Subject: compact 35 mm lens for screw-mount rangefinder cameras

We supply photographers who still use 39 mm screw-mount rangefinder cameras. They want a small wide-angle for street and travel work. Please design a manual 35 mm lens, f/3.5 to f/22, covering the 24 x 36 mm frame, with focal length and full aperture within 5%. We expect to build 1,500 a year.

The camera fixes its side: a thread of 39 mm x 26 threads an inch on a spigot 3 to 5 mm long, and 28.8 mm from flange to film. A sprung rangefinder roller bears on the back of the lens about 17 mm from the axis. It must find the lens 7.5 ± 0.1 mm behind the flange at infinity, and from there follow the focusing travel of a 51.6 mm lens. Filters are 40.5 x 0.5 mm.

The lens should focus from infinity to 4 ft or nearer within 210 degrees, so that nobody has to change grip, and stay where it is left. The front must not turn during focusing, because many customers use polarisers. Stops should be felt without looking, with f/16 and f/22 at least 10 degrees apart. We want distance and depth-of-field scales.

Keep it within 53 mm diameter, 33 mm in front of the flange at any distance, and 180 g. It will be used from -10 to +40 °C.

People screw a lens home by its focusing ring, with up to 1.5 N m, and free stuck filters with 1 N m. Neither may damage it or shift its focus.

We have a general precision shop with presswork, grinding, milling, turning and assembly. Regular suppliers do moulding, die casting, laser cutting, springs, optics, plating, anodising and engraving.

The designer's answer:

**1. Two travels from one turn**

The roller expects f²/(distance − 2f) with f = 51.6 mm. At 3.5 ft (1,067 mm) that is 2,663/964 = 2.76 mm. A 35 mm lens needs only 1,225/997 = 1.23 mm, so the back of the lens must move about 2.25 times as far as the glass.

- One helicoid with a sloping cam would work. The slope would have to make up 1.53 mm over the focusing turn, and every cam would need milling and clocking.
- Two helicoids need only a flat rim, which is turned and gauges the same at any angle. I choose these.

The cam sleeve climbs in the mount on a lead of 5.4 mm. A second right-hand thread inside it, lead 3 mm, takes part of that back and leaves 2.4 mm a turn for the glass. A throw of 184 degrees gives 2.76 and 1.23 mm. The fixed ratio of 2.25 suits the near end. At middle distances the glass is about 0.01 mm out, a blur of 0.003 mm at f/3.5.

**2. Fitting the threads through the camera's mount**

The cam must reach 7.5 mm behind the flange, so the sleeve has to pass inside the 39 mm thread. A 36 mm helicoid leaves 0.8 mm of spigot wall at the thread relief. The inner helicoid is 32.6 mm, which leaves 1.1 mm of sleeve between the two thread roots.

The lead angles are 2.8 and 1.7 degrees, under the 5.7 degrees at which friction of 0.1 lets go, so greased threads hold the focus without a lock. Mount and sleeve are brass; the inner helicoid is anodised aluminium. Over 30 °C their diameters part by 32.6 x 3.1e-6 x 30 = 0.003 mm. The sloping flanks turn that into under 0.001 mm of their 0.01 mm end play, so they won't bind.

**3. A front that doesn't turn, and a key that is also the stop**

Letting the glass turn with the focus ring would save a piece, but it would turn the polariser. Instead, a 1 mm brass key on the mount reaches through a window in the sleeve into a keyway in the inner helicoid. The window's ends meet the key at infinity and at 3.5 ft.

With 1.5 N m on the ring, the key takes 1.5/0.017 = 88 N. Its four M1.6 screws, at 320 N each and friction of 0.15, hold 192 N at 19.6 mm radius, or 3.8 N m. The focus ring's own four screws hold as much in its slots. The key turns 8 degrees either way in its slots, which sets the cam by 5.4 x 8/360 = 0.12 mm. Slots of 10 degrees either way in the focus ring then bring infinity back to the index.

**4. Glass, and setting it to the film**

A positive meniscus, a negative glass and a cemented doublet form the image, with the iris ahead of the doublet. The front two sit in a cell; the doublet loads into the barrel from behind.

Lens tolerances scatter the focus by an estimated 0.3 mm either way. A threaded adjustment would need its own lock, so I use a plain shim, nominally 1.6 mm and faced for each lens to between 1.1 and 2.1 mm. A 2 mm pin keeps the barrel from turning, and a lock ring clamps it.

**5. An iris worked from the front**

A control near the camera would need a link across both moving helicoids. At the front, one screw passes through a slot in the barrel to the drive ring.

Six 0.05 mm blades lie in a flat stack 0.3 mm high, in a room of 0.45 mm. Ten would stack to 0.5 mm and need 20 pins instead of 12. The drive slots are tangents to the pins' circle at f/22. There the blades move least per degree, which puts f/16 and f/22 15 degrees apart. The pins' staked heads are 1.2 mm across, so they can't drop into the 1 mm slots that sweep over them.

A 1.5 mm ball drops 0.27 mm into a groove at each marked stop. The spring presses with about 1 N, an estimate to be tested.

Freeing a filter drives the link screw against the end of its slot: 1 N m/0.0144 m = 70 N. On its 1.5 mm dog, 1.23 mm from the thread, that is 86 N mm/0.33 mm³ = 260 MPa, against a yield of about 400 MPa for drawn free-cutting steel. The barrel's pin then takes 1/0.012 = 83 N, or 27 MPa in shear, and the key stops the glass turning.

**6. Scales and grip**

Depth marks stand 5 degrees per f-number either side of the index. That is 2.4 x 5/360 = 0.033 mm of glass travel per f-number, so a blur of 0.033 mm. The distance ticks are 3 mm long because the band slides under the depth ring; 0.7 mm still shows at infinity. The grip has eight ribbed fields and eight hollows.

**7. Materials and making**

At 1,500 a year, turning suits nearly everything. The fits and threads would need cutting even on a casting.

- **Mount, aperture sleeve, front ring:** brass, turned, milled or drilled, and chromed, with threads masked. An aluminium mount would save about 4.4 cm³ x 5.8 = 26 g. The mass limit doesn't need that, and brass wears better on the camera thread.
- **Cam sleeve:** bare brass, both threads cut in one chucking.
- **Inner helicoid, focus ring, barrel, cell, cone, spacer, lock ring and retainers:** aluminium, turned, milled or drilled where needed, and black anodised. Threads get reliefs where they end at a shoulder.
- **Drive ring:** brass, turned, slotted with a 1 mm cutter, blackened.
- **Key:** laser-cut brass sheet, with the tongue milled on both flanks.
- **Blades:** stamped from hard strip and blackened. **Pins:** turned or headed in ductile brass, then staked.
- **Shim:** turned from brass tube. **Link screw:** turned steel with a broached socket. **Spring:** coiled wire.
- **Bought:** finished glass, ball, locating pin, slotted screws and cone-point set screws.

**8. Order of assembly**

1. Stake two pins into each blade. Lay the blades in the barrel, add the drive ring and cycle the iris.
2. Load the middle glass, spacer, front glass and retainer into the cell, and screw it into the barrel.
3. Put spring and ball into the aperture sleeve, slide it on and fit the link screw. Add the cone, its set screws and the front ring. Fit the doublet and its retainer from behind.
4. Lap the helicoids as a set, wash and grease them, and join them at their marked starts.
5. Slide in the key, gauge the cam at 7.5 mm and tighten the key's screws through the collar's notch.
6. Fit the focus ring with infinity at the index.
7. Insert the shim and optical unit, then the pin and lock ring. Check infinity on a collimator and face the shim to suit. Lacquer each fixed thread as it is finally tightened, because later pieces cover some of them.

**9. Check against the brief**

| Target | Verdict |
|---|---|
| 35 mm, f/3.5, within 5% | Met by calculation: the drawn glasses trace to 35.0 mm, and 8.2 mm of iris over 0.82 makes a 10 mm pupil; to be tested |
| 24 x 36 mm frame | Open: the corners are soft, as set out below |
| f/22 | Met: f/22 is the smallest opening; the last 5 degrees of ring travel close the blades no further |
| Camera thread, 3 to 5 mm spigot | Met: 3.7 mm |
| 28.8 mm to film | Met by facing the shim |
| Cam 7.5 ± 0.1 mm at infinity | Met by setting the key; the flat rim, 16.4 to 17.2 mm from the axis, meets the roller |
| Travel of a 51.6 mm lens | Met: 2.76 mm at 3.5 ft |
| 4 ft or nearer within 210 degrees | Met: 3.5 ft in 184 degrees |
| Focus stays put | Met by lead angle; feel to be tested |
| Front doesn't turn during focusing | Met; it does turn with the aperture, so a polariser is set last |
| Stops felt; f/16 to f/22 at least 10 degrees | 15 degrees, met; click feel to be tested |
| Scales | Ticks are cut; figures still to be laid out |
| 40.5 x 0.5 filter | Met |
| 53 mm diameter | Met: 48 mm |
| 33 mm in front of flange | Met: 29.3 mm at near focus, 29.9 mm at most with the shim and key adjustments |
| 180 g | Met: 150 g |
| -10 to +40 °C | Fits allow it: they change by 0.007 mm at most, at the front glass, against 0.04 mm of play; grease to be tested cold |
| 1.5 N m on the focus ring | Met by calculation; screw friction to be tested |
| 1 N m on a filter | Link screw holds; the front ring's lacquered thread is to be tested, since this torque tries to undo it; the lacquer must carry 0.4 MPa, or the ring needs a set screw |

Weak spots, of which the first stays open:

- The corners are soft. The field parts from the film by an estimated 0.7 mm there, a blur of 0.7/8 = 0.09 mm even at f/8, against 0.033 mm on the depth scale. The glasses' curves and spacings must be reworked for a flatter field, or the buyer asked whether such corners will do.
- The depth ring's lip is only 0.4 mm thick at its edge.
- Play in the blade pins costs about a third of a stop at f/22.
- The aperture marks lie 25 to 86 degrees round from the index, so small stops are read from the side.
- There are no seals, only overlapping rings.

design.py (build123d, millimetres) builds the pieces and their assembly, and ends with product, the parts list, where each made piece names the folder of its shop programs. Its other words: bodies: what moves as one, the first standing still; joins: how the copies of a body hold; joints: a tree, each at 0 in the pose drawn; holds_by: the pair that keeps a setting, or hand, or load; stops: copies that meet at the end of a range; loops: pins that close a linkage; followers: pushed along until they touch; springs: their two ends; order: each copy with the way it comes from, and how far; show: about six seconds of the product at work; stands: false if it is held, hung or bolted down; mounted: what a wall, door or bench holds; along: threaded on before the wire is fixed; part_of: the larger machine; yearly: how many are made in a year; spec: the ratings, loads, sizes and flows of such a product; lead: screwed in along its way. Part 1 of 2:

FILE: design.py
"""35 mm f/3.5 rangefinder lens: double helicoid, rangefinder cam, four glasses, six-blade iris.

Round pieces are built about z, which points at the subject."""
from cmath import phase, rect
from collections import namedtuple
from math import acos, asin, ceil, cos, degrees, floor, radians, sin, sqrt, tan

from build123d import *


# Standard faces: L39 (LTM) camera mount, 39 mm x 26 threads an inch; M40.5 x 0.5 filter thread
MOUNT_THREAD, MOUNT_PITCH, MOUNT_ROOT, MOUNT_TIP, MOUNT_ANGLE, FILTER_THREAD = 39, 25.4 / 26, 37.8, 0.24, 55, 40.5
FLANGE_TO_FILM, CAM_AT_INFINITY, RANGEFINDER_FOCAL = 28.8, 7.5, 51.6

# Shop sizes
FINE, RELIEF, THREAD_EDGE = 0.5, 0.8, 0.35  # the rings' threads: pitch, relief, chamfer
FIT, CLEAR, EDGE = 0.04, 0.2, 0.2  # play of a fit, play where pieces only pass, edge break
SCREW, SCREW_FREE, SCREW_PITCH, HEAD_D, HEAD_T, HEAD_SLOT = 1.6, 1.7, 0.35, 3.2, 1, 0.4  # ISO 1580
SPANNER_W, SPANNER_DEEP = 1.5, 0.6
UP, DOWN = (Align.CENTER, Align.CENTER, Align.MIN), (Align.CENTER, Align.CENTER, Align.MAX)

# Focusing: two right-hand helicoids of trapezoidal section, lapped in sets to 0.01 of end play each
OUTER_HELIX, OUTER_LEAD, OUTER_STARTS, OUTER_TIP = 36, 5.4, 5, 0.384
INNER_HELIX, INNER_LEAD, INNER_STARTS, INNER_TIP = 32.6, 3, 3, 0.344
HELIX_DEEP, HELIX_ANGLE, ROOT_PLAY, LEAD_IN = 0.5, 30, 0.05, 0.6
OUTER_CORE, INNER_CORE = OUTER_HELIX - 2 * HELIX_DEEP, INNER_HELIX - 2 * HELIX_DEEP
FOCUS_THROW = 184  # infinity to 3.5 ft
CAM_TRAVEL = OUTER_LEAD * FOCUS_THROW / 360
GLASS_TRAVEL = (OUTER_LEAD - INNER_LEAD) * FOCUS_THROW / 360

# Scales
INDEX_AT, DEPTH_PER_STOP = -127, 5
FEET = (50, 25, 15, 10, 8, 6, 5, 4, 3.5)
F_STOPS = (22, 16, 11, 8, 5.6, 3.5)
BAND_TICK_DEEP, BAND_TICK_ANGLE, TICK_DEEP, TICK_ANGLE = 0.17, 90, 0.11, 120

# Mount body, from its flange
MOUNT_D, MOUNT_L, BEVEL_Z, BEVEL_D = 48, 5.7, 3.3, 46.6
SPIGOT_L, SPIGOT_NECK = 3.7, 37.7
MOAT_IN, MOAT_OUT, MOAT_FLOOR = 42.6, 45.8, 2.3  # room for the scale band

# Guide key, which is also the focus stop. It turns 8 degrees either way in its slots,
# which sets the cam at infinity by 0.12 either way
KEY_AT, KEY_TRIM, KEY_W, KEY_T, KEY_TIP, KEY_FILLET = 90, 8, 4, 1, 14.7, 0.5
KEY_R, KEY_ARC_W, KEY_SLOT_W = 19.6, 3.8, 1.8
KEY_SCREW_ANGLES, KEY_SCREW_L, KEY_HOLE_DEEP = (19, 30), 4, 4.4  # on each side of the tongue
KEY_REACH = KEY_SCREW_ANGLES[1] + KEY_TRIM

# Cam sleeve, from the cam face
CAM_D, CAM_L, CAM_BORE, CAM_BORE_L, CAM_HELIX_END = 34.7, 4, 32.8, 2.5, 10
COLLAR_D, COLLAR_Z, COLLAR_T = 43.4, 15.5, 2
WINDOW_W, WINDOW_PLAY, DRIVER_WAY_R, DRIVER_WAY_W = 4.2, 0.2, 20.5, 6
FOCUS_SCREW_R, FOCUS_SCREW_L, FOCUS_SCREWS = 19.7, 3, (30, 150, 210, 330)

# Focus ring, from the rear of its scale band
BAND_D, BAND_L, BAND_TICK = 45.5, 7.3, (0.9, 3.9)
GRIP_D, GRIP_L, GRIP_CHAMFER = 48, 5.2, 0.55
FIELDS, FIELD_AT, RIBS, RIB_STEP, RIB_DEEP, RIB_ANGLE = 8, 6, 11, 2.15, 0.37, 90
HOLLOW_R, HOLLOW_DEEP = 14, 1.12
FOCUS_BORE, FOCUS_WEB_Z, FOCUS_WEB_T, SCALE_TRIM = 43.7, 7.5, 1, KEY_TRIM + 2

# Inner helicoid, from its rear end; shim, pin and lock ring
INNER_D, INNER_L, INNER_HELIX_L, INNER_BORE = 31.4, 16.2, 6.5, 29
INNER_WEB_Z, INNER_WEB_T, KEYWAY_END = 0.5, 2, 0.8
SHIM_D, SHIM_BORE, SHIM_T = 28.6, 26.6, 1.6  # sets the glass at infinity: faced for each lens, to between 1.1 and 2.1
PIN_D, PIN_L, PIN_AT, PIN_HOLE_D, PIN_HOLE_DEEP = 2, 5, (0, -12), 2.05, 2.1
TAIL_THREAD, TAIL_L, LOCK_D, LOCK_L = 19, 6.5, 24, 2.6

# Glass: diameter, thickness on the axis, radii (+ if convex to the subject) and clear diameters from front to rear
FOCAL, BACK_FOCUS, STOP_TO_PUPIL = 35, 28.8, 0.82  # to the best focus at full aperture, 0.2 short of the paraxial one
FRONT_D, FRONT_T, FRONT_R, FRONT_CLEAR = 14, 2.9, (13.7, 350), (13, 12)  # glass 788475
MIDDLE_D, MIDDLE_T, MIDDLE_R, MIDDLE_CLEAR = 11, 1, (-37, 13.3), (9.6, 8.4)  # glass 699301
DOUBLET_D, DOUBLET_T, DOUBLET_R = 10, 3.5, (-180, -21.6)  # 1 of glass 581409 cemented at R42 to 2.5 of 788475, drawn as one
SPACER_T, SPACER_SKIRT, LIP_D, LIP_T = 0.9, 0.3, 8.8, 0.5
FRONT_THREAD, REAR_THREAD, RETAINER_L = 18, 15, 2.6

# Optical barrel, from its shoulder
DOUBLET_SEAT, REAR_BORE_Z, BLADE_ROOM_D, BLADE_ROOM_T = 2.1, -0.5, 25.2, 0.45
FLANGE_D, FLANGE_Z, FLANGE_T, BARREL_L = 39, 12.8, 2.4, 22.1
CELL_THREAD, CELL_SEAT, END_PLAY = 29, 19.1, 0.1

# Front cell, from its seat. Its pilot keeps the drive ring in, and its funnel clears the rays to the corners of the film
CELL_L, CELL_MOUTH, CELL_PILOT, CELL_CONE_D, CELL_D, CELL_NOSE_D = 2.8, 27.6, 0.9, 24.6, 20, 12.6
FRONT_BORE_Z, FUNNEL_Z, FUNNEL_D = -10.9, -7.4, 23

# Iris. The blades lie one on another. Each overlaps all the others at every stop, so that none can
# change its level or meet another edge on, and each keeps clear of the others' pins
BLADES, BLADE_T, PIVOT_R = 6, 0.05, 11
DRIVE_ARM = complex(-7.7, 10.7)  # from pivot to driving pin, wide open
OVERRUN, HEXAGON = 5, 0.95  # degrees that the sleeve turns beyond f/22; width of a hexagon over that of a circle of its area
SLOT_W, SLOT_ENDS = 1, (-0.9, 8.3)  # the slots outrun the pins, so that the blades never stop the ring
BLADE_PIN_D, BLADE_PIN_L, STAKE_D = 0.95, 1.4, 0.6
STAKE_HEAD_D, STAKE_HEAD_T = 1.2, 0.05  # a flat cone, wider than the slots that sweep over it, so that they can't catch it
DRIVE_D, DRIVE_BORE, DRIVE_PLATE_T, DRIVE_OPENING = 26.5, 24.8, 0.7, 9.4

# Aperture sleeve, from its rear face
NECK_D, NECK_L, DOT_AT, DOT_Z, DOT_D, DOT_DEEP = 36.4, 7.8, -36, 5.2, 1, 0.15
TEETH, TEETH_CHAMFER, TEETH_DEEP, TEETH_ANGLE = 200, 0.5, 0.36, 90
NECK_BORE, NECK_BORE_L, NECK_THREAD, RIM_D, RIM_T = 31, 4.7, 34, 38, 1.1
BALL_D, BALL_AT, BALL_R, BALL_HOLE_D, BALL_HOLE_DEEP = 1.5, 80, 16.85, 1.55, 3.7
SPRING_D, SPRING_WIRE, CLICK_DROP, CLICK_INNER_R = 1.45, 0.2, 0.27, 16

# Link screw, set flush with a spot face on the sleeve, and its slot in the barrel
LINK_THREAD, LINK_PITCH, LINK_THREAD_L, LINK_L, DOG_D = 2, 0.4, 2.5, 5.7, 1.5
SOCKET, SOCKET_DEEP, SOCKET_DRILLED = 0.9, 0.8, 1
LINK_Z, LINK_SEAT, LINK_SEAT_D = 1.7, 18.1, 2.1
WAY_AT, WAY_W, WAY_HALF_L = 180, 2, 10.5

# Front ring, from the rear of its rim
RING_D, RING_L, NOTCHES, NOTCH_AT, NOTCH_DEEP, NOTCH_ANGLE = 46, 3.5, 48, 1, 0.27, 120
RING_BORE, RING_FLOOR, RING_SPIGOT = 31.4, 0.9, 2.6

# Scale cone, from the rear of its skirt
CONE_D, CONE_L, CONE_TOP_D, MARK_R = 45.3, 5.8, 37, (18.7, 19.3)
CONE_Z, CONE_RIM = 3, 0.2  # the rim clears the focus ring at the near stop with the thinnest shim
CONE_SKIRT_D, CONE_SEAT, SET_SCREW_Z, SET_SCREW_L, SET_SCREWS = 43.3, 2.5, 1.4, 2, (0, 120, 240)
POINT_ANGLE, POINT_FLAT, POINT_SEAT_D = 120, 0.4, 1.5  # ISO 4027 cone points, and their seats in the barrel's flange


def sag(radius, d):
    """Depth of a lens face at the diameter d."""
    return radius * (1 - sqrt(1 - (d / 2 / radius) ** 2))


def xy(point):
    return point.real, point.imag


def cone_height(d, angle):
    return d / 2 / tan(radians(angle / 2))


def blade_swing(stop):
    """Degrees by which a blade has swung in at this f-number. The opening goes from round to six-sided as it closes."""
    share = F_STOPS[-1] / stop
    return 2 * degrees(asin(OPEN_R * (1 - share * (HEXAGON + (1 - HEXAGON) * share)) / 2 / PIVOT_R))


def driving_pin(stop):
    return PIVOT_R + DRIVE_ARM * rect(1, radians(blade_swing(stop)))


def sleeve_turn(stop):
    """Degrees from the sleeve's end stop to this f-number."""
    pin = driving_pin(stop)
    return DRIVE_ANGLE - degrees(phase(pin) - acos(DRIVE_R / abs(pin)))


def focus_turn(feet):
    """Degrees from infinity to this distance."""
    return RANGEFINDER_FOCAL**2 / (304.8 * feet - 2 * RANGEFINDER_FOCAL) / OUTER_LEAD * 360


OPEN_R = STOP_TO_PUPIL * FOCAL / F_STOPS[-1] / 2
# The drive slots are tangents to the pins' circle at f/22, which spreads the small stops along the scale.
DRIVE_R, DRIVE_ANGLE = abs(driving_pin(F_STOPS[0])), degrees(phase(driving_pin(F_STOPS[0]))) + OVERRUN
SHUT_SWING = DRIVE_ANGLE - degrees(phase(DRIVE_ARM) - acos((DRIVE_R - PIVOT_R * cos(radians(DRIVE_ANGLE))) / abs(DRIVE_ARM)))
IRIS_THROW = sleeve_turn(F_STOPS[-1])
LINK_AT = WAY_AT + IRIS_THROW / 2
STOP_TURNS = [sleeve_turn(stop) for stop in F_STOPS]
BAND_TICKS = [INDEX_AT + FOCUS_THROW - turn for turn in (0, *map(focus_turn, FEET))]
DEPTH_TICKS = [INDEX_AT + DEPTH_PER_STOP * stop for stop in (0, *F_STOPS, *(-stop for stop in F_STOPS))]
RIB_OFFSETS = [RIB_STEP * (rib - RIBS // 2) for rib in range(RIBS)]

# Stations in the barrel, from its shoulder
PIVOT_SEAT = DOUBLET_SEAT + LIP_T
DRIVE_SEAT = PIVOT_SEAT + BLADE_ROOM_T
DRIVE_L = CELL_SEAT - CELL_PILOT - END_PLAY - DRIVE_SEAT
FLANGE_FACE = FLANGE_Z + FLANGE_T
NECK_Z = FLANGE_FACE + END_PLAY
CONE_REAR = FLANGE_FACE - CONE_SEAT
DOUBLET_Z = DOUBLET_SEAT + sag(DOUBLET_R[0], LIP_D) - DOUBLET_T
MIDDLE_EDGE = MIDDLE_T - sag(MIDDLE_R[0], MIDDLE_CLEAR[0]) + sag(MIDDLE_R[1], MIDDLE_CLEAR[1])
MIDDLE_Z = DRIVE_SEAT + DRIVE_PLATE_T + CLEAR + LIP_T
SPACER_Z = MIDDLE_Z + MIDDLE_EDGE
FRONT_Z = SPACER_Z + SPACER_T + sag(FRONT_R[1], FRONT_CLEAR[1])

# Stations in the lens, from the flange
CAM_Z = CAM_TRAVEL - CAM_AT_INFINITY
FOCUS_RING_Z = CAM_Z + COLLAR_Z + COLLAR_T - FOCUS_WEB_Z
BARREL_Z = BACK_FOCUS - FLANGE_TO_FILM + GLASS_TRAVEL - DOUBLET_Z
INNER_Z = BARREL_Z - SHIM_T - INNER_WEB_T - INNER_WEB_Z

WINDOW_Z = MOUNT_L - CAM_Z - WINDOW_PLAY
WINDOW_PAST = CAM_D / 2 * sin(radians(FOCUS_THROW / 2 - 90) + asin(KEY_W / CAM_D))  # its ends, beyond the axis
KEYWAY_Z, KEYWAY_L = MOUNT_L - INNER_Z + (KEY_T + GLASS_TRAVEL) / 2, KEY_T + GLASS_TRAVEL + 2 * KEYWAY_END
KEY_SCREWS = [xy(rect(KEY_R, radians(KEY_AT + side * angle))) for side in (1, -1) for angle in KEY_SCREW_ANGLES]
POINT_SEAT_DEEP = cone_height(POINT_SEAT_D, POINT_ANGLE)
POINT_SEAT_R = (FLANGE_D - FIT) / 2 - POINT_SEAT_DEEP
CLICK_ANGLES, CLICK_Z = [BALL_AT - turn for turn in STOP_TURNS], FLANGE_FACE + BALL_D / 2 - CLICK_DROP
SPRING_Z = BALL_D / 2 - sag(BALL_D / 2, SPRING_D - 2 * SPRING_WIRE)  # from the centre of the ball, which nests in the spring's end
SPRING_L = BALL_HOLE_DEEP + END_PLAY - BALL_D / 2 - SPRING_Z


# Modelled threads: diameters of root and crest, the groove's floor and angle, a groove's z on the x axis, and the span
Cut = namedtuple("Cut", "root crest tip angle lead starts at low high")
OUTER_FORM, INNER_FORM = (OUTER_TIP, HELIX_ANGLE, OUTER_LEAD, OUTER_STARTS), (INNER_TIP, HELIX_ANGLE, INNER_LEAD, INNER_STARTS)
SPIGOT_CUT = Cut(MOUNT_ROOT, MOUNT_THREAD, MOUNT_TIP, MOUNT_ANGLE, MOUNT_PITCH, 1, -1.5, -SPIGOT_L, -RELIEF)
MOUNT_CUT = Cut(OUTER_HELIX + 2 * ROOT_PLAY, OUTER_CORE, *OUTER_FORM, 0, -SPIGOT_L, MOUNT_L)
CAM_OUTER_CUT = Cut(OUTER_CORE - 2 * ROOT_PLAY, OUTER_HELIX, *OUTER_FORM, OUTER_LEAD / OUTER_STARTS / 2 - CAM_Z, CAM_L, CAM_HELIX_END)
CAM_INNER_CUT = Cut(INNER_HELIX + 2 * ROOT_PLAY, INNER_CORE, *INNER_FORM, -CAM_Z, CAM_BORE_L, CAM_HELIX_END)
INNER_CUT = Cut(INNER_CORE - 2 * ROOT_PLAY, INNER_HELIX, *INNER_FORM, INNER_LEAD / INNER_STARTS / 2 - INNER_Z, 0, INNER_HELIX_L)


def section(*corners):
    """Half section of a turned piece as (radius, z). A corner is (diameter, z) or (diameter, z, chamfer);
    the outside runs from rear to front, then the bore runs back."""
    points, line = [complex(corner[0] / 2, corner[1]) for corner in corners], []
    for k, (point, corner) in enumerate(zip(points, corners)):
        ways = [points[k - 1] - point, points[(k + 1) % len(points)] - point]
        line += [point + way / abs(way) * corner[2] for way in ways] if corner[2:] else [point]
    return [xy(point) for point in line]


def outer_relief(d, z):
    """Corners of the relief of an outside thread, from z forward."""
    return (d - RELIEF, z), (d - RELIEF, z + RELIEF)


def inner_relief(d, z):
    """Corners of the relief of an inside thread, going back to z."""
    return (d + CLEAR, z + RELIEF), (d + CLEAR, z)


def sketch(half_section):
    with BuildSketch(Plane.XZ) as drawn:
        Polygon(*half_section, align=None)
    return drawn.sketch


def radial(angle, radius, z):
    """The plane that faces outward at this place; its y runs along the axis."""
    return Rot(Z=angle) * Plane.YZ.offset(radius).location * Pos(Y=z)


def vee(start, end, deep, angle):
    """An engraved groove under the line from start to end, both (radius, z)."""
    way, high = Vector(end[0] - start[0], 0, end[1] - start[1]), deep + 0.02
    with BuildPart() as groove:
        with BuildSketch(Plane(origin=(start[0], 0, start[1]), x_dir=(0, -1, 0), z_dir=way)):
            half = high * tan(radians(angle / 2))
            Polygon((0, -deep), (half, high - deep), (-half, high - deep), align=None)
        extrude(amount=way.length)
    return groove.part


def helix_grooves(cut):
    """The grooves of a thread, turn by turn."""
    way, pitch = 1 if cut.crest > cut.root else -1, cut.lead / cut.starts
    mouth = cut.crest / 2 + 0.03 * way
    half = cut.tip / 2 + abs(mouth - cut.root / 2) * tan(radians(cut.angle / 2))
    with BuildPart() as turn:
        with BuildLine():
            Helix(cut.lead, cut.lead, cut.root / 2)
        with BuildSketch(Plane.XZ):
            Polygon((cut.root / 2, -cut.tip / 2), (mouth, -half), (mouth, half), (cut.root / 2, cut.tip / 2), align=None)
        sweep(is_frenet=True)
    steps = range(floor((cut.low - cut.lead - cut.at) / pitch), ceil((cut.high - cut.at) / pitch) + 1)
    return [Pos(Z=cut.at + step * pitch) * turn.part for step in steps]


def around(angles):
    return Locations(*[Rot(Z=angle) for angle in angles])


def arc(radius, start, end):
    return Edge.make_circle(radius, start_angle=start, end_angle=end)


def slotted_ring(half_section, face_z):
    """A threaded ring with two notches for a spanner in one face."""
    with BuildPart() as ring:
        revolve(sketch(half_section), Axis.Z)
        with Locations((0, 0, face_z)):
            Box(MOUNT_D, SPANNER_W, 2 * SPANNER_DEEP, mode=Mode.SUBTRACT)
    return ring.part


MOUNT = section((SPIGOT_NECK, -SPIGOT_L), (MOUNT_THREAD, LEAD_IN - SPIGOT_L), (MOUNT_THREAD, -RELIEF), (SPIGOT_NECK, -RELIEF), (SPIGOT_NECK, 0),
                (MOUNT_D, 0, 0.5), (MOUNT_D, BEVEL_Z), (BEVEL_D, MOUNT_L), (OUTER_CORE, MOUNT_L, LEAD_IN), (OUTER_CORE, -SPIGOT_L, LEAD_IN))
DEPTH_TICK = ((MOUNT_D / 2, BEVEL_Z), (BEVEL_D / 2, MOUNT_L))


def make_mount_body():
    with BuildPart() as mount:
        revolve(sketch(MOUNT), Axis.Z)
        for groove in helix_grooves(MOUNT_CUT) + helix_grooves(SPIGOT_CUT)[:-1]:
            add(groove, mode=Mode.SUBTRACT)
        with BuildSketch(Plane.XY.offset(MOAT_FLOOR)):
            Circle(MOAT_OUT / 2)
            Circle(MOAT_IN / 2, mode=Mode.SUBTRACT)
        extrude(amount=MOUNT_L, mode=Mode.SUBTRACT)
        with Locations(*[(x, y, MOUNT_L) for x, y in KEY_SCREWS]):
            Hole(SCREW / 2, KEY_HOLE_DEEP)
        with around(DEPTH_TICKS):
            add(vee(*DEPTH_TICK, TICK_DEEP, TICK_ANGLE), mode=Mode.SUBTRACT)
    return mount.part


CAM_SLEEVE = section((CAM_D, 0, 0.1), (CAM_D, CAM_L), (OUTER_HELIX, CAM_L + LEAD_IN), (OUTER_HELIX, CAM_HELIX_END), (CAM_D, CAM_HELIX_END),
                     (CAM_D, COLLAR_Z), (COLLAR_D, COLLAR_Z, EDGE), (COLLAR_D, COLLAR_Z + COLLAR_T, EDGE), (CAM_D - FIT, COLLAR_Z + COLLAR_T),
                     (CAM_D - FIT, COLLAR_Z + COLLAR_T + FOCUS_WEB_T, EDGE), (CAM_BORE, COLLAR_Z + COLLAR_T + FOCUS_WEB_T),
                     (CAM_BORE, CAM_HELIX_END), (INNER_CORE, CAM_HELIX_END - LEAD_IN), (INNER_CORE, CAM_BORE_L + LEAD_IN), (CAM_BORE, CAM_BORE_L), (CAM_BORE, 0))


def make_cam_sleeve():
    with BuildPart() as sleeve:
        revolve(sketch(CAM_SLEEVE), Axis.Z)
        for groove in helix_grooves(CAM_OUTER_CUT) + helix_grooves(CAM_INNER_CUT):
            add(groove, mode=Mode.SUBTRACT)
        # The key passes through this window; its two ends are the focus stops.
        with Locations(Rot(Z=KEY_AT + FOCUS_THROW / 2) * Pos(-WINDOW_PAST, 0, WINDOW_Z)):
            Box(COLLAR_D, COLLAR_D, WINDOW_W, align=(Align.MIN, Align.CENTER, Align.MIN), mode=Mode.SUBTRACT)
        # Notches let a screwdriver reach the key's screws at both stops.
        with BuildSketch(Plane.XY.offset(COLLAR_Z)), around((KEY_AT, KEY_AT + FOCUS_THROW)):
            SlotArc(arc(DRIVER_WAY_R, -KEY_REACH, KEY_REACH), DRIVER_WAY_W)
        extrude(amount=COLLAR_T, mode=Mode.SUBTRACT)
        with around(FOCUS_SCREWS), Locations((FOCUS_SCREW_R, 0)):
            Hole(SCREW / 2)
    return sleeve.part


FOCUS_RING = section((BAND_D, 0, EDGE), (BAND_D, BAND_L), (GRIP_D, BAND_L, GRIP_CHAMFER), (GRIP_D, BAND_L + GRIP_L, GRIP_CHAMFER),
                     (FOCUS_BORE, BAND_L + GRIP_L, EDGE), (FOCUS_BORE, FOCUS_WEB_Z + FOCUS_WEB_T), (CAM_D, FOCUS_WEB_Z + FOCUS_WEB_T),
                     (CAM_D, FOCUS_WEB_Z, EDGE), (FOCUS_BORE, FOCUS_WEB_Z), (FOCUS_BORE, 0))
RIB_LINE = ((GRIP_D / 2, BAND_L), (GRIP_D / 2, BAND_L + GRIP_L))
BAND_TICK_LINE = [(BAND_D / 2, z) for z in BAND_TICK]

def make_focus_ring():
    with BuildPart() as ring:
        revolve(sketch(FOCUS_RING), Axis.Z)
        with PolarLocations(0, FIELDS, FIELD_AT), around(RIB_OFFSETS):
            add(vee(*RIB_LINE, RIB_DEEP, RIB_ANGLE), mode=Mode.SUBTRACT)
        with PolarLocations(GRIP_D / 2 - HOLLOW_DEEP + HOLLOW_R, FIELDS, FIELD_AT + 180 / FIELDS):
            Hole(HOLLOW_R)
        with around(BAND_TICKS):
            add(vee(*BAND_TICK_LINE, BAND_TICK_DEEP, BAND_TICK_ANGLE), mode=Mode.SUBTRACT)
        # Slots let infinity be set to the index.
        with BuildSketch(Plane.XY.offset(FOCUS_WEB_Z)), around(FOCUS_SCREWS):
            SlotArc(arc(FOCUS_SCREW_R, -SCALE_TRIM, SCALE_TRIM), SCREW_FREE)
        extrude(amount=FOCUS_WEB_T, mode=Mode.SUBTRACT)
    return ring.part


def key_outline(tongue):
    with BuildSketch() as outline:
        SlotArc(arc(KEY_R, -KEY_REACH, KEY_REACH), KEY_ARC_W)
        with Locations((KEY_TIP, 0)):
            Rectangle(KEY_R - KEY_TIP, tongue, align=(Align.MIN, Align.CENTER))
        fillet(outline.vertices().sort_by_distance((KEY_R - KEY_ARC_W / 2, 0, 0))[:2], KEY_FILLET)
        near = KEY_SCREW_ANGLES[0] - KEY_TRIM
        for start, end in ((near, KEY_REACH), (-KEY_REACH, -near)):
            SlotArc(arc(KEY_R, start, end), KEY_SLOT_W, mode=Mode.SUBTRACT)
    return outline.sketch


def make_guide_key():
    with BuildPart() as key:
        extrude(key_outline(KEY_W - FIT), KEY_T, dir=(0, 0, 1))
    return key.part


INNER_HELICOID = section((INNER_HELIX, 0, LEAD_IN), (INNER_HELIX, INNER_HELIX_L - LEAD_IN), (INNER_D, INNER_HELIX_L), (INNER_D, INNER_L, EDGE),
                         (INNER_BORE, INNER_L, EDGE), (INNER_BORE, INNER_WEB_Z + INNER_WEB_T), (TAIL_THREAD + CLEAR, INNER_WEB_Z + INNER_WEB_T),
                         (TAIL_THREAD + CLEAR, INNER_WEB_Z), (INNER_BORE, INNER_WEB_Z), (INNER_BORE, 0, EDGE))


def make_inner_helicoid():
    with BuildPart() as tube:
        revolve(sketch(INNER_HELICOID), Axis.Z)
        for groove in helix_grooves(INNER_CUT):
            add(groove, mode=Mode.SUBTRACT)
        with BuildSketch(radial(KEY_AT, 0, KEYWAY_Z)):
            RectangleRounded(KEY_W, KEYWAY_L, KEYWAY_END)
        extrude(amount=INNER_D, mode=Mode.SUBTRACT)
        with Locations(PIN_AT):
            Hole(PIN_D / 2)
    return tube.part


SHIM = section((SHIM_D, 0), (SHIM_D, SHIM_T), (SHIM_BORE, SHIM_T), (SHIM_BORE, 0))


def make_focus_shim():
    with BuildPart() as shim:
        revolve(sketch(SHIM), Axis.Z)
    return shim.part


LOCK_RING = section((LOCK_D, 0, EDGE), (LOCK_D, LOCK_L, EDGE), (TAIL_THREAD, LOCK_L), (TAIL_THREAD, 0))


def make_lock_ring():
    return slotted_ring(LOCK_RING, 0)


BARREL = section((TAIL_THREAD, -TAIL_L, THREAD_EDGE), (TAIL_THREAD, -RELIEF), *outer_relief(TAIL_THREAD, -RELIEF),
                 (INNER_BORE - FIT, 0, 0.3), (INNER_BORE - FIT, FLANGE_Z), (FLANGE_D - FIT, FLANGE_Z, EDGE), (FLANGE_D - FIT, FLANGE_FACE, 0.1),
                 (NECK_BORE - FIT, FLANGE_FACE), (NECK_BORE - FIT, BARREL_L, EDGE),
                 (CELL_THREAD, BARREL_L), (CELL_THREAD, CELL_SEAT + RELIEF), *inner_relief(CELL_THREAD, CELL_SEAT), (DRIVE_D, CELL_SEAT, EDGE),
                 (DRIVE_D, DRIVE_SEAT), (BLADE_ROOM_D, DRIVE_SEAT), (BLADE_ROOM_D, PIVOT_SEAT), (LIP_D, PIVOT_SEAT), (LIP_D, DOUBLET_SEAT),
                 (DOUBLET_D, DOUBLET_SEAT), (DOUBLET_D, REAR_BORE_Z), *inner_relief(REAR_THREAD, REAR_BORE_Z - RELIEF),
                 (REAR_THREAD, REAR_BORE_Z - RELIEF), (REAR_THREAD, -TAIL_L))


def make_optical_barrel():
    with BuildPart() as barrel:
        revolve(sketch(BARREL), Axis.Z)
        with PolarLocations(PIVOT_R, BLADES):
            Cylinder(SLOT_W / 2, PIVOT_SEAT, align=UP, mode=Mode.SUBTRACT)
        with Locations(PIN_AT):
            Cylinder(PIN_HOLE_D / 2, PIN_HOLE_DEEP, align=UP, mode=Mode.SUBTRACT)
        # The link screw passes through this slot. Its ends, the aperture stops, are radial and meet the dog along the whole wall.
        for side in (1, -1):
            with BuildSketch(radial(WAY_AT + side * IRIS_THROW / 2, 0, NECK_Z + LINK_Z)), Locations((side * (DOG_D - WAY_HALF_L) / 2, 0)):
                SlotOverall(WAY_HALF_L, WAY_W)
            extrude(amount=NECK_BORE, mode=Mode.SUBTRACT)
        # The click ball drops into a round radial groove at each stop.
        with Locations(*[radial(angle, CLICK_INNER_R, CLICK_Z) for angle in CLICK_ANGLES]):
            Cylinder(BALL_D / 2, FLANGE_D / 2, align=UP, mode=Mode.SUBTRACT)
        # The set screws' points lock the scale cone in these seats, endwise and against turning.
        with Locations(*[radial(angle, POINT_SEAT_R, CONE_REAR + SET_SCREW_Z) for angle in SET_SCREWS]):
            Cone(0, POINT_SEAT_D / 2, POINT_SEAT_DEEP, align=UP, mode=Mode.SUBTRACT)
    return barrel.part


# A blade's corners from its pivot, wide open, with their radii. The first is the edge that forms the opening.
EDGE_AT, EDGE_HALF, ROOT_L, HORN_L, HORN_W = 97, 37, 14.3, 10, 1.4
EDGE_CORNER = rect(OPEN_R / cos(radians(EDGE_HALF)), radians(EDGE_AT)) - PIVOT_R
HORN = [EDGE_CORNER + complex(across, HORN_L) * rect(1, radians(EDGE_AT + EDGE_HALF)) for across in (HORN_W, 0)]
BLADE = [(*xy(EDGE_CORNER), OPEN_R), (*xy(EDGE_CORNER + rect(ROOT_L, radians(EDGE_AT - EDGE_HALF - 90))), 1), (1.4, 1, 1),
         (-5.2, 3.3, 4), (-6.8, 11.6, 1), (-9.3, 12.2, 2), (-15.6, 8.6, 5), (-16.5, 2, 3), *[(*xy(corner), 0.6) for corner in HORN]]


def make_iris_blade():
    with BuildPart() as blade:
        with BuildSketch() as outline:
            Polygon(*[corner[:2] for corner in BLADE], align=None)
            for x, y, radius in BLADE:
                fillet(outline.vertices().sort_by_distance((x, y, 0))[0], radius)
            with Locations((0, 0), xy(DRIVE_ARM)):
                Circle(STAKE_D / 2, mode=Mode.SUBTRACT)
        extrude(amount=BLADE_T)
    return blade.part


def make_blade_pin():
    with BuildPart() as pin:
        Cylinder(BLADE_PIN_D / 2, BLADE_PIN_L, align=DOWN)
        Cylinder(STAKE_D / 2, BLADE_T, align=UP)
        with Locations((0, 0, BLADE_T)):
            Cone(STAKE_HEAD_D / 2, STAKE_D / 2, STAKE_HEAD_T, align=UP)
    return pin.part


DRIVE_RING = section((DRIVE_D - FIT, 0, EDGE), (DRIVE_D - FIT, DRIVE_L), (DRIVE_BORE, DRIVE_L), (DRIVE_BORE, DRIVE_PLATE_T),
                     (DRIVE_OPENING, DRIVE_PLATE_T), (DRIVE_OPENING, 0))
FORK_W, FORK_Z = DOG_D + FIT, NECK_Z + LINK_Z - DRIVE_SEAT - WAY_W / 2


def make_drive_ring():
    with BuildPart() as ring:
        revolve(sketch(DRIVE_RING), Axis.Z)
        with BuildSketch(), PolarLocations(DRIVE_R, BLADES, DRIVE_ANGLE):
            SlotCenterPoint((0, sum(SLOT_ENDS) / 2), (0, SLOT_ENDS[1]), SLOT_W)
        extrude(amount=DRIVE_PLATE_T, mode=Mode.SUBTRACT)
        with Locations(Rot(Z=LINK_AT) * Pos(0, 0, FORK_Z)):
            Box(DRIVE_D, FORK_W, DRIVE_L, align=(Align.MIN, Align.CENTER, Align.MIN), mode=Mode.SUBTRACT)
    return ring.part


MIDDLE_SEAT, SPACER_STEP = MIDDLE_Z - CELL_SEAT, SPACER_Z - SPACER_SKIRT - CLEAR - CELL_SEAT
FRONT_CELL = section((CELL_NOSE_D, MIDDLE_SEAT - LIP_T), (CELL_D, FRONT_BORE_Z - RELIEF), (CELL_D, FUNNEL_Z), (CELL_CONE_D, -CELL_PILOT),
                     (DRIVE_D - FIT, -CELL_PILOT, EDGE), (DRIVE_D - FIT, 0), (CELL_THREAD, 0, THREAD_EDGE), (CELL_THREAD, CELL_L, THREAD_EDGE),
                     (CELL_MOUTH, CELL_L), (FUNNEL_D, -CELL_PILOT), (FRONT_THREAD, FUNNEL_Z), (FRONT_THREAD, FRONT_BORE_Z + RELIEF),
                     *inner_relief(FRONT_THREAD, FRONT_BORE_Z), (FRONT_D, FRONT_BORE_Z), (FRONT_D, SPACER_STEP), (MIDDLE_D, SPACER_STEP),
                     (MIDDLE_D, MIDDLE_SEAT), (LIP_D, MIDDLE_SEAT), (LIP_D, MIDDLE_SEAT - LIP_T))


def make_front_cell():
    return slotted_ring(FRONT_CELL, CELL_L)


SPACER = section((FRONT_D - FIT, -SPACER_SKIRT), (FRONT_D - FIT, SPACER_T), (FRONT_CLEAR[1], SPACER_T), (MIDDLE_D - 1, EDGE), (MIDDLE_D - 1, 0),
                 (MIDDLE_D + 2 * CLEAR, 0), (MIDDLE_D + 2 * CLEAR, -SPACER_SKIRT))


def make_spacer():
    with BuildPart() as spacer:
        revolve(sketch(SPACER), Axis.Z)
    return spacer.part


def retainer(thread, clear):
    return section((thread, 0, THREAD_EDGE), (thread, RETAINER_L, THREAD_EDGE), (thread - 2, RETAINER_L), (clear, 0.3), (clear, 0))


FRONT_RETAINER, REAR_RETAINER = retainer(FRONT_THREAD, FRONT_CLEAR[0]), retainer(REAR_THREAD, LIP_D)


def make_front_retainer():
    return slotted_ring(FRONT_RETAINER, RETAINER_L)


def make_rear_retainer():
    return slotted_ring(REAR_RETAINER, RETAINER_L)


def glass(d, thick, radii, clear):
    """A lens whose rear vertex is the origin. Beyond its clear diameter a face is ground flat."""
    with BuildPart() as lens:
        with BuildSketch(Plane.XZ):
            with BuildLine():
                rims = []
                for z, radius, across in zip((thick, 0), radii, clear):
                    rim = (across / 2, z - sag(radius, across))
                    RadiusArc((0, z), rim, radius)
                    rims.append((d / 2, rim[1]))
                    if across < d:
                        Line(rim, rims[-1])
                Line(*rims)
                Line((0, 0), (0, thick))
            make_face()
        revolve(axis=Axis.Z)
        chamfer(lens.edges().filter_by(GeomType.CIRCLE).filter_by(lambda edge: abs(edge.radius - d / 2) < 0.001), 0.15)
    return lens.part


def make_front_glass():
    return glass(FRONT_D - FIT, FRONT_T, FRONT_R, (FRONT_D - FIT, FRONT_CLEAR[1]))


def make_middle_glass():
    return glass(MIDDLE_D - FIT, MIDDLE_T, MIDDLE_R, MIDDLE_CLEAR)


def make_rear_doublet():
    return glass(DOUBLET_D - FIT, DOUBLET_T, DOUBLET_R, (LIP_D, DOUBLET_D - FIT))


APERTURE_SLEEVE = section((RIM_D, 0, EDGE), (RIM_D, RIM_T), (NECK_D, RIM_T), (NECK_D, NECK_L, TEETH_CHAMFER), (NECK_THREAD, NECK_L),
                          (NECK_THREAD, NECK_BORE_L + RELIEF), *inner_relief(NECK_THREAD, NECK_BORE_L), (NECK_BORE, NECK_BORE_L), (NECK_BORE, 0, EDGE))
TEETH_ROOT = [(NECK_D / 2 - run, NECK_L - TEETH_CHAMFER - TEETH_DEEP + run) for run in (-0.1, TEETH_CHAMFER + TEETH_DEEP)]


def make_aperture_sleeve():
    with BuildPart() as sleeve:
        revolve(sketch(APERTURE_SLEEVE), Axis.Z)
        crest = [(r + TEETH_DEEP / 2, z + TEETH_DEEP / 2) for r, z in TEETH_ROOT]
        with PolarLocations(0, TEETH):
            add(vee(*crest, TEETH_DEEP / sqrt(2), TEETH_ANGLE), mode=Mode.SUBTRACT)
        with Locations(radial(DOT_AT, NECK_D / 2, DOT_Z)):
            Hole(DOT_D / 2, DOT_DEEP)
        with Locations(radial(LINK_AT, RIM_D / 2, LINK_Z)):
            CounterBoreHole(LINK_THREAD / 2, LINK_SEAT_D / 2, RIM_D / 2 - LINK_SEAT, RIM_D - NECK_BORE)
        with PolarLocations(BALL_R, 1, BALL_AT):
            Cylinder(BALL_HOLE_D / 2, BALL_HOLE_DEEP, align=UP, mode=Mode.SUBTRACT)
    return sleeve.part


LINK_SCREW = section((DOG_D, -LINK_L, EDGE), (DOG_D, -LINK_THREAD_L), (LINK_THREAD, EDGE - LINK_THREAD_L), (LINK_THREAD, 0, EDGE), (0, 0), (0, -LINK_L))


def make_link_screw():
    with BuildPart() as screw:
        revolve(sketch(LINK_SCREW), Axis.Z)
        Hole(SOCKET / 2, SOCKET_DRILLED)
        with BuildSketch():
            RegularPolygon(SOCKET / 2, 6, major_radius=False)
        extrude(amount=-SOCKET_DEEP, mode=Mode.SUBTRACT)
    return screw.part


def make_click_spring():
    with BuildPart() as spring:
        Cylinder(SPRING_D / 2, SPRING_L, align=UP)
        Hole(SPRING_D / 2 - SPRING_WIRE)
    return spring.part


FRONT_RING = section((NECK_THREAD, -RING_SPIGOT, THREAD_EDGE), (NECK_THREAD, -RELIEF), *outer_relief(NECK_THREAD, -RELIEF), (RING_D, 0, EDGE),
                     (RING_D, RING_L, EDGE), (FILTER_THREAD, RING_L), (FILTER_THREAD, RING_FLOOR + RELIEF),
                     *inner_relief(FILTER_THREAD, RING_FLOOR), (RING_BORE, RING_FLOOR, EDGE), (RING_BORE, -RING_SPIGOT))
NOTCH_LINE = ((RING_D / 2, 0), (RING_D / 2, RING_L))


def make_front_ring():
    with BuildPart() as ring:
        revolve(sketch(FRONT_RING), Axis.Z)
        with PolarLocations(0, NOTCHES, NOTCH_AT):
            add(vee(*NOTCH_LINE, NOTCH_DEEP, NOTCH_ANGLE), mode=Mode.SUBTRACT)
    return ring.part


SCALE_CONE = section((CONE_SKIRT_D, 0, EDGE), (CONE_SKIRT_D, CONE_Z), (CONE_D, CONE_Z), (CONE_D, CONE_Z + CONE_RIM), (CONE_TOP_D, CONE_L),
                     (NECK_D + CLEAR, CONE_L), (NECK_D + CLEAR, CONE_SEAT + END_PLAY + RIM_T, 0.1), (RIM_D + CLEAR, CONE_SEAT + END_PLAY + RIM_T),
                     (RIM_D + CLEAR, CONE_SEAT), (FLANGE_D, CONE_SEAT), (FLANGE_D, 0, EDGE))
MARK = [(r, CONE_L - (2 * r - CONE_TOP_D) / (CONE_D - CONE_TOP_D) * (CONE_L - CONE_Z - CONE_RIM)) for r in MARK_R[::-1]]


def make_scale_cone():
    with BuildPart() as cone:
        revolve(sketch(SCALE_CONE), Axis.Z)
        with Locations(*[radial(angle, CONE_SKIRT_D / 2, SET_SCREW_Z) for angle in SET_SCREWS]):
            Hole(SCREW / 2, (CONE_SKIRT_D - FLANGE_D) / 2 + 0.1)
        with around([DOT_AT - turn for turn in STOP_TURNS]):
            add(vee(*MARK, TICK_DEEP, TICK_ANGLE), mode=Mode.SUBTRACT)
    return cone.part


def make_slotted_screw(length):
    with BuildPart() as screw:
        Cylinder(HEAD_D / 2, HEAD_T, align=UP)
        fillet(screw.edges().group_by(Axis.Z)[-1], HEAD_T / 2)
        with Locations((0, 0, HEAD_T)):
            Box(2 * HEAD_D, HEAD_SLOT, 0.4 * HEAD_T, align=DOWN, mode=Mode.SUBTRACT)
        Cylinder(SCREW / 2, length, align=DOWN)
        chamfer(screw.edges().group_by(Axis.Z)[0], EDGE)
    return screw.part


def make_set_screw():
    point = cone_height(SCREW - POINT_FLAT, POINT_ANGLE)
    with BuildPart() as screw:
        revolve(sketch(section((POINT_FLAT, -SET_SCREW_L), (SCREW, point - SET_SCREW_L), (SCREW, 0), (0, 0), (0, -SET_SCREW_L))), Axis.Z)
        with BuildSketch():
            RegularPolygon(0.35, 6, major_radius=False)
        extrude(amount=-0.7, mode=Mode.SUBTRACT)
    return screw.part


def make_locating_pin():
    with BuildPart() as pin:
        Cylinder(PIN_D / 2, PIN_L, align=UP)
        chamfer(pin.edges().filter_by(GeomType.CIRCLE), EDGE)
    return pin.part


def make_click_ball():
    with BuildPart() as ball:
        Sphere(BALL_D / 2)
    return ball.part


LENS = Plane(origin=(0, 0, MOUNT_D / 2), x_dir=(0, -1, 0), z_dir=(-1, 0, 0)).location
IN_BARREL = LENS * Pos(Z=BARREL_Z)

IN_NECK = IN_BARREL * Pos(Z=NECK_Z)
IN_CONE = IN_BARREL * Pos(Z=CONE_REAR)
BLADE_SECTORS = [IN_BARREL * Rot(Z=360 / BLADES * k) for k in range(BLADES)]
BLADE_PLACES = [sector * Pos(PIVOT_R, 0, PIVOT_SEAT + STAKE_HEAD_T + BLADE_T * k) * Rot(Z=SHUT_SWING) for k, sector in enumerate(BLADE_SECTORS)]
BALL_PLACE = IN_BARREL * Rot(Z=BALL_AT) * Pos(BALL_R, 0, FLANGE_FACE + BALL_D / 2)
SET_SCREW_PLACES = [IN_CONE * radial(angle, POINT_SEAT_R + cone_height(POINT_FLAT, POINT_ANGLE) + SET_SCREW_L, SET_SCREW_Z) for angle in SET_SCREWS]
LINK_PLACE = IN_NECK * radial(LINK_AT, LINK_SEAT, LINK_Z)

if __name__ == "__main__":
    blade, blade_pin, set_screw = make_iris_blade(), make_blade_pin(), make_set_screw()
    key_screw, focus_screw = make_slotted_screw(KEY_SCREW_L), make_slotted_screw(FOCUS_SCREW_L)
    assembly = Compound(children=[
        LENS * make_mount_body(),  # Mount body-1
        LENS * Rot(Z=KEY_AT) * Pos(Z=MOUNT_L) * make_guide_key(),  # Guide key-1
        *[LENS * Pos(x, y, MOUNT_L + KEY_T) * key_screw for x, y in KEY_SCREWS],  # Key screw
        LENS * Pos(Z=CAM_Z) * make_cam_sleeve(),  # Cam sleeve-1
        LENS * Pos(Z=FOCUS_RING_Z) * make_focus_ring(),  # Focus ring-1
        *[LENS * Rot(Z=angle) * Pos(FOCUS_SCREW_R, 0, FOCUS_RING_Z + FOCUS_WEB_Z + FOCUS_WEB_T) * focus_screw for angle in FOCUS_SCREWS],  # Focus screw
        LENS * Pos(Z=INNER_Z) * make_inner_helicoid(),  # Inner helicoid-1
        LENS * Pos(*PIN_AT, INNER_Z + INNER_WEB_Z) * make_locating_pin(),  # Locating pin-1
        IN_BARREL * Pos(Z=-SHIM_T) * make_focus_shim(),  # Focus shim-1
        IN_BARREL * make_optical_barrel(),  # Optical barrel-1
        LENS * Pos(Z=INNER_Z + INNER_WEB_Z - LOCK_L) * make_lock_ring(),  # Lock ring-1
        IN_BARREL * Pos(Z=DOUBLET_Z) * make_rear_doublet(),  # Rear doublet-1
        IN_BARREL * Pos(Z=DOUBLET_Z - sag(DOUBLET_R[1], LIP_D)) * Rot(X=180) * make_rear_retainer(),  # Rear retainer-1
        *[place * blade for place in BLADE_PLACES],  # Iris blade
        *[place * blade_pin for place in BLADE_PLACES],  # Blade pin
        *[place * Pos(*xy(DRIVE_ARM), BLADE_T) * Rot(X=180) * blade_pin for place in BLADE_PLACES],  # Blade pin
        IN_BARREL * Pos(Z=DRIVE_SEAT) * make_drive_ring(),  # Drive ring-1
        IN_BARREL * Pos(Z=CELL_SEAT) * make_front_cell(),  # Front cell-1
        IN_BARREL * Pos(Z=MIDDLE_Z + sag(MIDDLE_R[1], MIDDLE_CLEAR[1])) * make_middle_glass(),  # Middle glass-1
        IN_BARREL * Pos(Z=SPACER_Z) * make_spacer(),  # Spacer-1
        IN_BARREL * Pos(Z=FRONT_Z) * make_front_glass(),  # Front glass-1
        IN_BARREL * Pos(Z=FRONT_Z + FRONT_T - sag(FRONT_R[0], FRONT_CLEAR[0])) * make_front_retainer(),  # Front retainer-1
        IN_NECK * make_aperture_sleeve(),  # Aperture sleeve-1
        LINK_PLACE * make_link_screw(),  # Link screw-1
        BALL_PLACE * make_click_ball(),  # Click ball-1
        BALL_PLACE * Pos(Z=SPRING_Z) * make_click_spring(),  # Click spring-1
        IN_CONE * make_scale_cone(),  # Scale cone-1
        *[place * set_screw for place in SET_SCREW_PLACES],  # Set screw
        IN_NECK * Pos(Z=NECK_L) * make_front_ring(),  # Front ring-1
    ])


def thread(male, d, start, end, pitch=FINE):
    return {"male": male, "d": d, "pitch": pitch, "from": [0, 0, start], "to": [0, 0, end]}


def tapped(place, deep):
    return {"male": False, "d": LINK_THREAD, "pitch": LINK_PITCH, "from": place.position, "to": (place * Pos(Z=-deep)).position}


def made(folder, material, finish, *threads, **more):
    return {"folder": folder, "material": material, "finish": finish, "threads": threads, **more}


def slotted(length):
    return {"bought": f"slotted pan head screw ISO 1580 M1.6 x {length}, A2-70", "material": "stainless steel 304",
            "finish": "stainless steel", "threads": [thread(True, SCREW, 0, -length, SCREW_PITCH)]}


def coated(name, grams):
    return {"bought": f"{name}, ground to order, polished and coated", "material": "glass", "finish": "clear glass", "grams": grams}


def outward(place):
    return Plane(place).z_dir


def copies(name, count):
    return [f"{name}-{k + 1}" for k in range(count)]


BRASS, ALUMINIUM, BLACK = "brass C360", "aluminium 6061-T6", "black anodised"
FORWARD, BACK, CENTRE = [-1, 0, 0], [1, 0, 0], LENS.position
KEY_SCREW_COPIES, FOCUS_SCREW_COPIES = copies("Key screw", len(KEY_SCREWS)), copies("Focus screw", len(FOCUS_SCREWS))
BLADE_SETS = [(f"Iris blade-{k}", f"Blade pin-{k}", f"Blade pin-{k + BLADES}") for k in range(1, BLADES + 1)]
LACQUERED = {"Mount body-1": KEY_SCREW_COPIES, "Cam sleeve-1": FOCUS_SCREW_COPIES, "Scale cone-1": copies("Set screw", 3),
             "Optical barrel-1": ["Lock ring-1", "Front cell-1", "Rear retainer-1"], "Front cell-1": ["Front retainer-1"],
             "Aperture sleeve-1": ["Front ring-1", "Link screw-1"]}

product = {
    "name": "35 mm f/3.5 screw-mount rangefinder lens",
    "yearly": 1500,
    "pieces": {
        "Mount body": made("mount_body", BRASS, "chrome"),
        "Cam sleeve": made("cam_sleeve", BRASS, "brass"),
        "Inner helicoid": made("inner_helicoid", ALUMINIUM, BLACK),
        "Guide key": made("guide_key", "brass C260", "brass"),
        "Focus ring": made("focus_ring", ALUMINIUM, BLACK),
        "Focus shim": made("focus_shim", BRASS, "brass"),
        "Optical barrel": made("optical_barrel", ALUMINIUM, BLACK, thread(True, TAIL_THREAD, -TAIL_L, -RELIEF),
                               thread(False, REAR_THREAD, -TAIL_L, REAR_BORE_Z - RELIEF), thread(False, CELL_THREAD, CELL_SEAT + RELIEF, BARREL_L)),
        "Lock ring": made("lock_ring", ALUMINIUM, BLACK, thread(False, TAIL_THREAD, 0, LOCK_L)),
        "Front cell": made("front_cell", ALUMINIUM, BLACK, thread(True, CELL_THREAD, 0, CELL_L), thread(False, FRONT_THREAD, FRONT_BORE_Z + RELIEF, FUNNEL_Z)),
        "Spacer": made("spacer", ALUMINIUM, BLACK),
        "Front retainer": made("front_retainer", ALUMINIUM, BLACK, thread(True, FRONT_THREAD, 0, RETAINER_L)),
        "Rear retainer": made("rear_retainer", ALUMINIUM, BLACK, thread(True, REAR_THREAD, 0, RETAINER_L)),
        "Iris blade": made("iris_blade", "spring steel", "blackened steel"),
        "Blade pin": made("blade_pin", "brass C260", "brass", set=True),
        "Drive ring": made("drive_ring", BRASS, "blackened brass"),
        "Aperture sleeve": made("aperture_sleeve", BRASS, "chrome", thread(False, NECK_THREAD, NECK_BORE_L + RELIEF, NECK_L),
                                tapped(radial(LINK_AT, LINK_SEAT, LINK_Z), LINK_SEAT - NECK_BORE / 2)),
        "Link screw": made("link_screw", "free-cutting steel 11SMnPb30", "blackened steel", thread(True, LINK_THREAD, 0, -LINK_THREAD_L, LINK_PITCH)),
        "Click spring": made("click_spring", "spring steel", "steel"),
        "Scale cone": made("scale_cone", ALUMINIUM, BLACK),
        "Front ring": made("front_ring", BRASS, "chrome", thread(True, NECK_THREAD, THREAD_EDGE - RING_SPIGOT, -RELIEF), thread(False, FILTER_THREAD, RING_FLOOR + RELIEF, RING_L)),
        "Front glass": coated("positive meniscus lens 14 mm", 1.3),
        "Middle glass": coated("biconcave lens 11 mm", 0.6),
        "Rear doublet": coated("cemented doublet lens 10 mm", 1.1),
        "Key screw": slotted(KEY_SCREW_L),
        "Focus screw": slotted(FOCUS_SCREW_L),
        "Set screw": {"bought": "cone point set screw ISO 4027 M1.6 x 2, 45H", "material": "alloy steel 42CrMo4", "finish": "blackened steel",
                      "threads": [thread(True, SCREW, 0, cone_height(SCREW - POINT_FLAT, POINT_ANGLE) - SET_SCREW_L, SCREW_PITCH)]},
        "Locating pin": {"bought": "ISO2338 2x5"},
        "Click ball": {"bought": "BALL 1.5"},
    },
    "bodies": {
        "mount": ["Mount body-1", "Guide key-1", *KEY_SCREW_COPIES],
        "focus ring": ["Cam sleeve-1", "Focus ring-1", *FOCUS_SCREW_COPIES],
        "optics": ["Inner helicoid-1", "Locating pin-1", "Focus shim-1", "Optical barrel-1", "Lock ring-1", "Rear doublet-1", "Rear retainer-1",
                   "Front cell-1", "Middle glass-1", "Spacer-1", "Front glass-1", "Front retainer-1", "Scale cone-1", *copies("Set screw", 3)],
        # The drive ring runs in the barrel on its own, and follows the link screw in its fork with 0.04 of play
        "aperture ring": ["Aperture sleeve-1", "Front ring-1", "Link screw-1", "Drive ring-1", "Click spring-1"],
        "ball": ["Click ball-1"],
        **{f"blade {k + 1}": members for k, members in enumerate(BLADE_SETS)},
    },
    # The locating pin is only pushed in: the barrel's blind hole and the lock ring shut it in.
    "joins": [*[[copy, nut, "glue"] for nut, screwed in LACQUERED.items() for copy in screwed],
              *[[pin, blade, "stake"] for blade, *pins in BLADE_SETS for pin in pins]],
    "joints": [
        # Both helicoids lock themselves (lead angles 2.8 and 1.7 degrees). They are packed with damping grease,
        # and the ring is checked to turn with 0.03 to 0.12 N m; the grease is not drawn
        {"name": "focus", "type": "screw", "on": "mount", "moves": "focus ring", "at": CENTRE, "axis": BACK, "pitch": OUTER_LEAD, "range": [0, FOCUS_THROW]},
        {"name": "inner helicoid", "type": "screw", "on": "focus ring", "moves": "optics", "at": CENTRE, "axis": BACK, "pitch": INNER_LEAD, "range": [-FOCUS_THROW, 0]},
        {"name": "aperture", "type": "hinge", "on": "optics", "moves": "aperture ring", "at": IN_NECK.position, "axis": BACK, "range": [0, IRIS_THROW],
         "holds_by": ["Click ball-1", "Optical barrel-1"]},
        {"name": "click", "type": "slide", "on": "aperture ring", "moves": "ball", "at": BALL_PLACE.position, "axis": BACK, "range": [0, CLICK_DROP]},
        *[{"name": f"blade {k + 1}", "type": "hinge", "on": "optics", "moves": f"blade {k + 1}", "at": place.position, "axis": BACK,
           "range": [SHUT_SWING - blade_swing(F_STOPS[0]), SHUT_SWING]} for k, place in enumerate(BLADE_PLACES)],
    ],
    "stops": [{"joint": "focus", "at": at, "between": ["Cam sleeve-1", "Guide key-1"]} for at in (0, FOCUS_THROW)]
    + [{"joint": "aperture", "at": at, "between": ["Link screw-1", "Optical barrel-1"]} for at in (0, IRIS_THROW)],
    "loops": [
        {"between": ["optics", "mount"], "type": "slot", "at": (LENS * radial(KEY_AT, INNER_D / 2 - 0.5, MOUNT_L + KEY_T / 2)).position,
         "axis": outward(LENS * radial(KEY_AT, 0, 0)), "along": BACK},
        *[{"between": ["aperture ring", f"blade {k + 1}"], "type": "slot", "at": (place * Pos(*xy(DRIVE_ARM), BLADE_PIN_L / 2)).position, "axis": BACK,
           "along": Plane(BLADE_SECTORS[k] * Rot(Z=DRIVE_ANGLE)).y_dir} for k, place in enumerate(BLADE_PLACES)],
    ],
    "followers": [{"joint": "click", "between": ["Click ball-1", "Optical barrel-1"], "toward": 1}],
    "springs": [{"copy": "Click spring-1", "from": ["aperture ring", (BALL_PLACE * Pos(Z=SPRING_Z + SPRING_L)).position],
                 "to": ["ball", (BALL_PLACE * Pos(Z=SPRING_Z)).position]}],
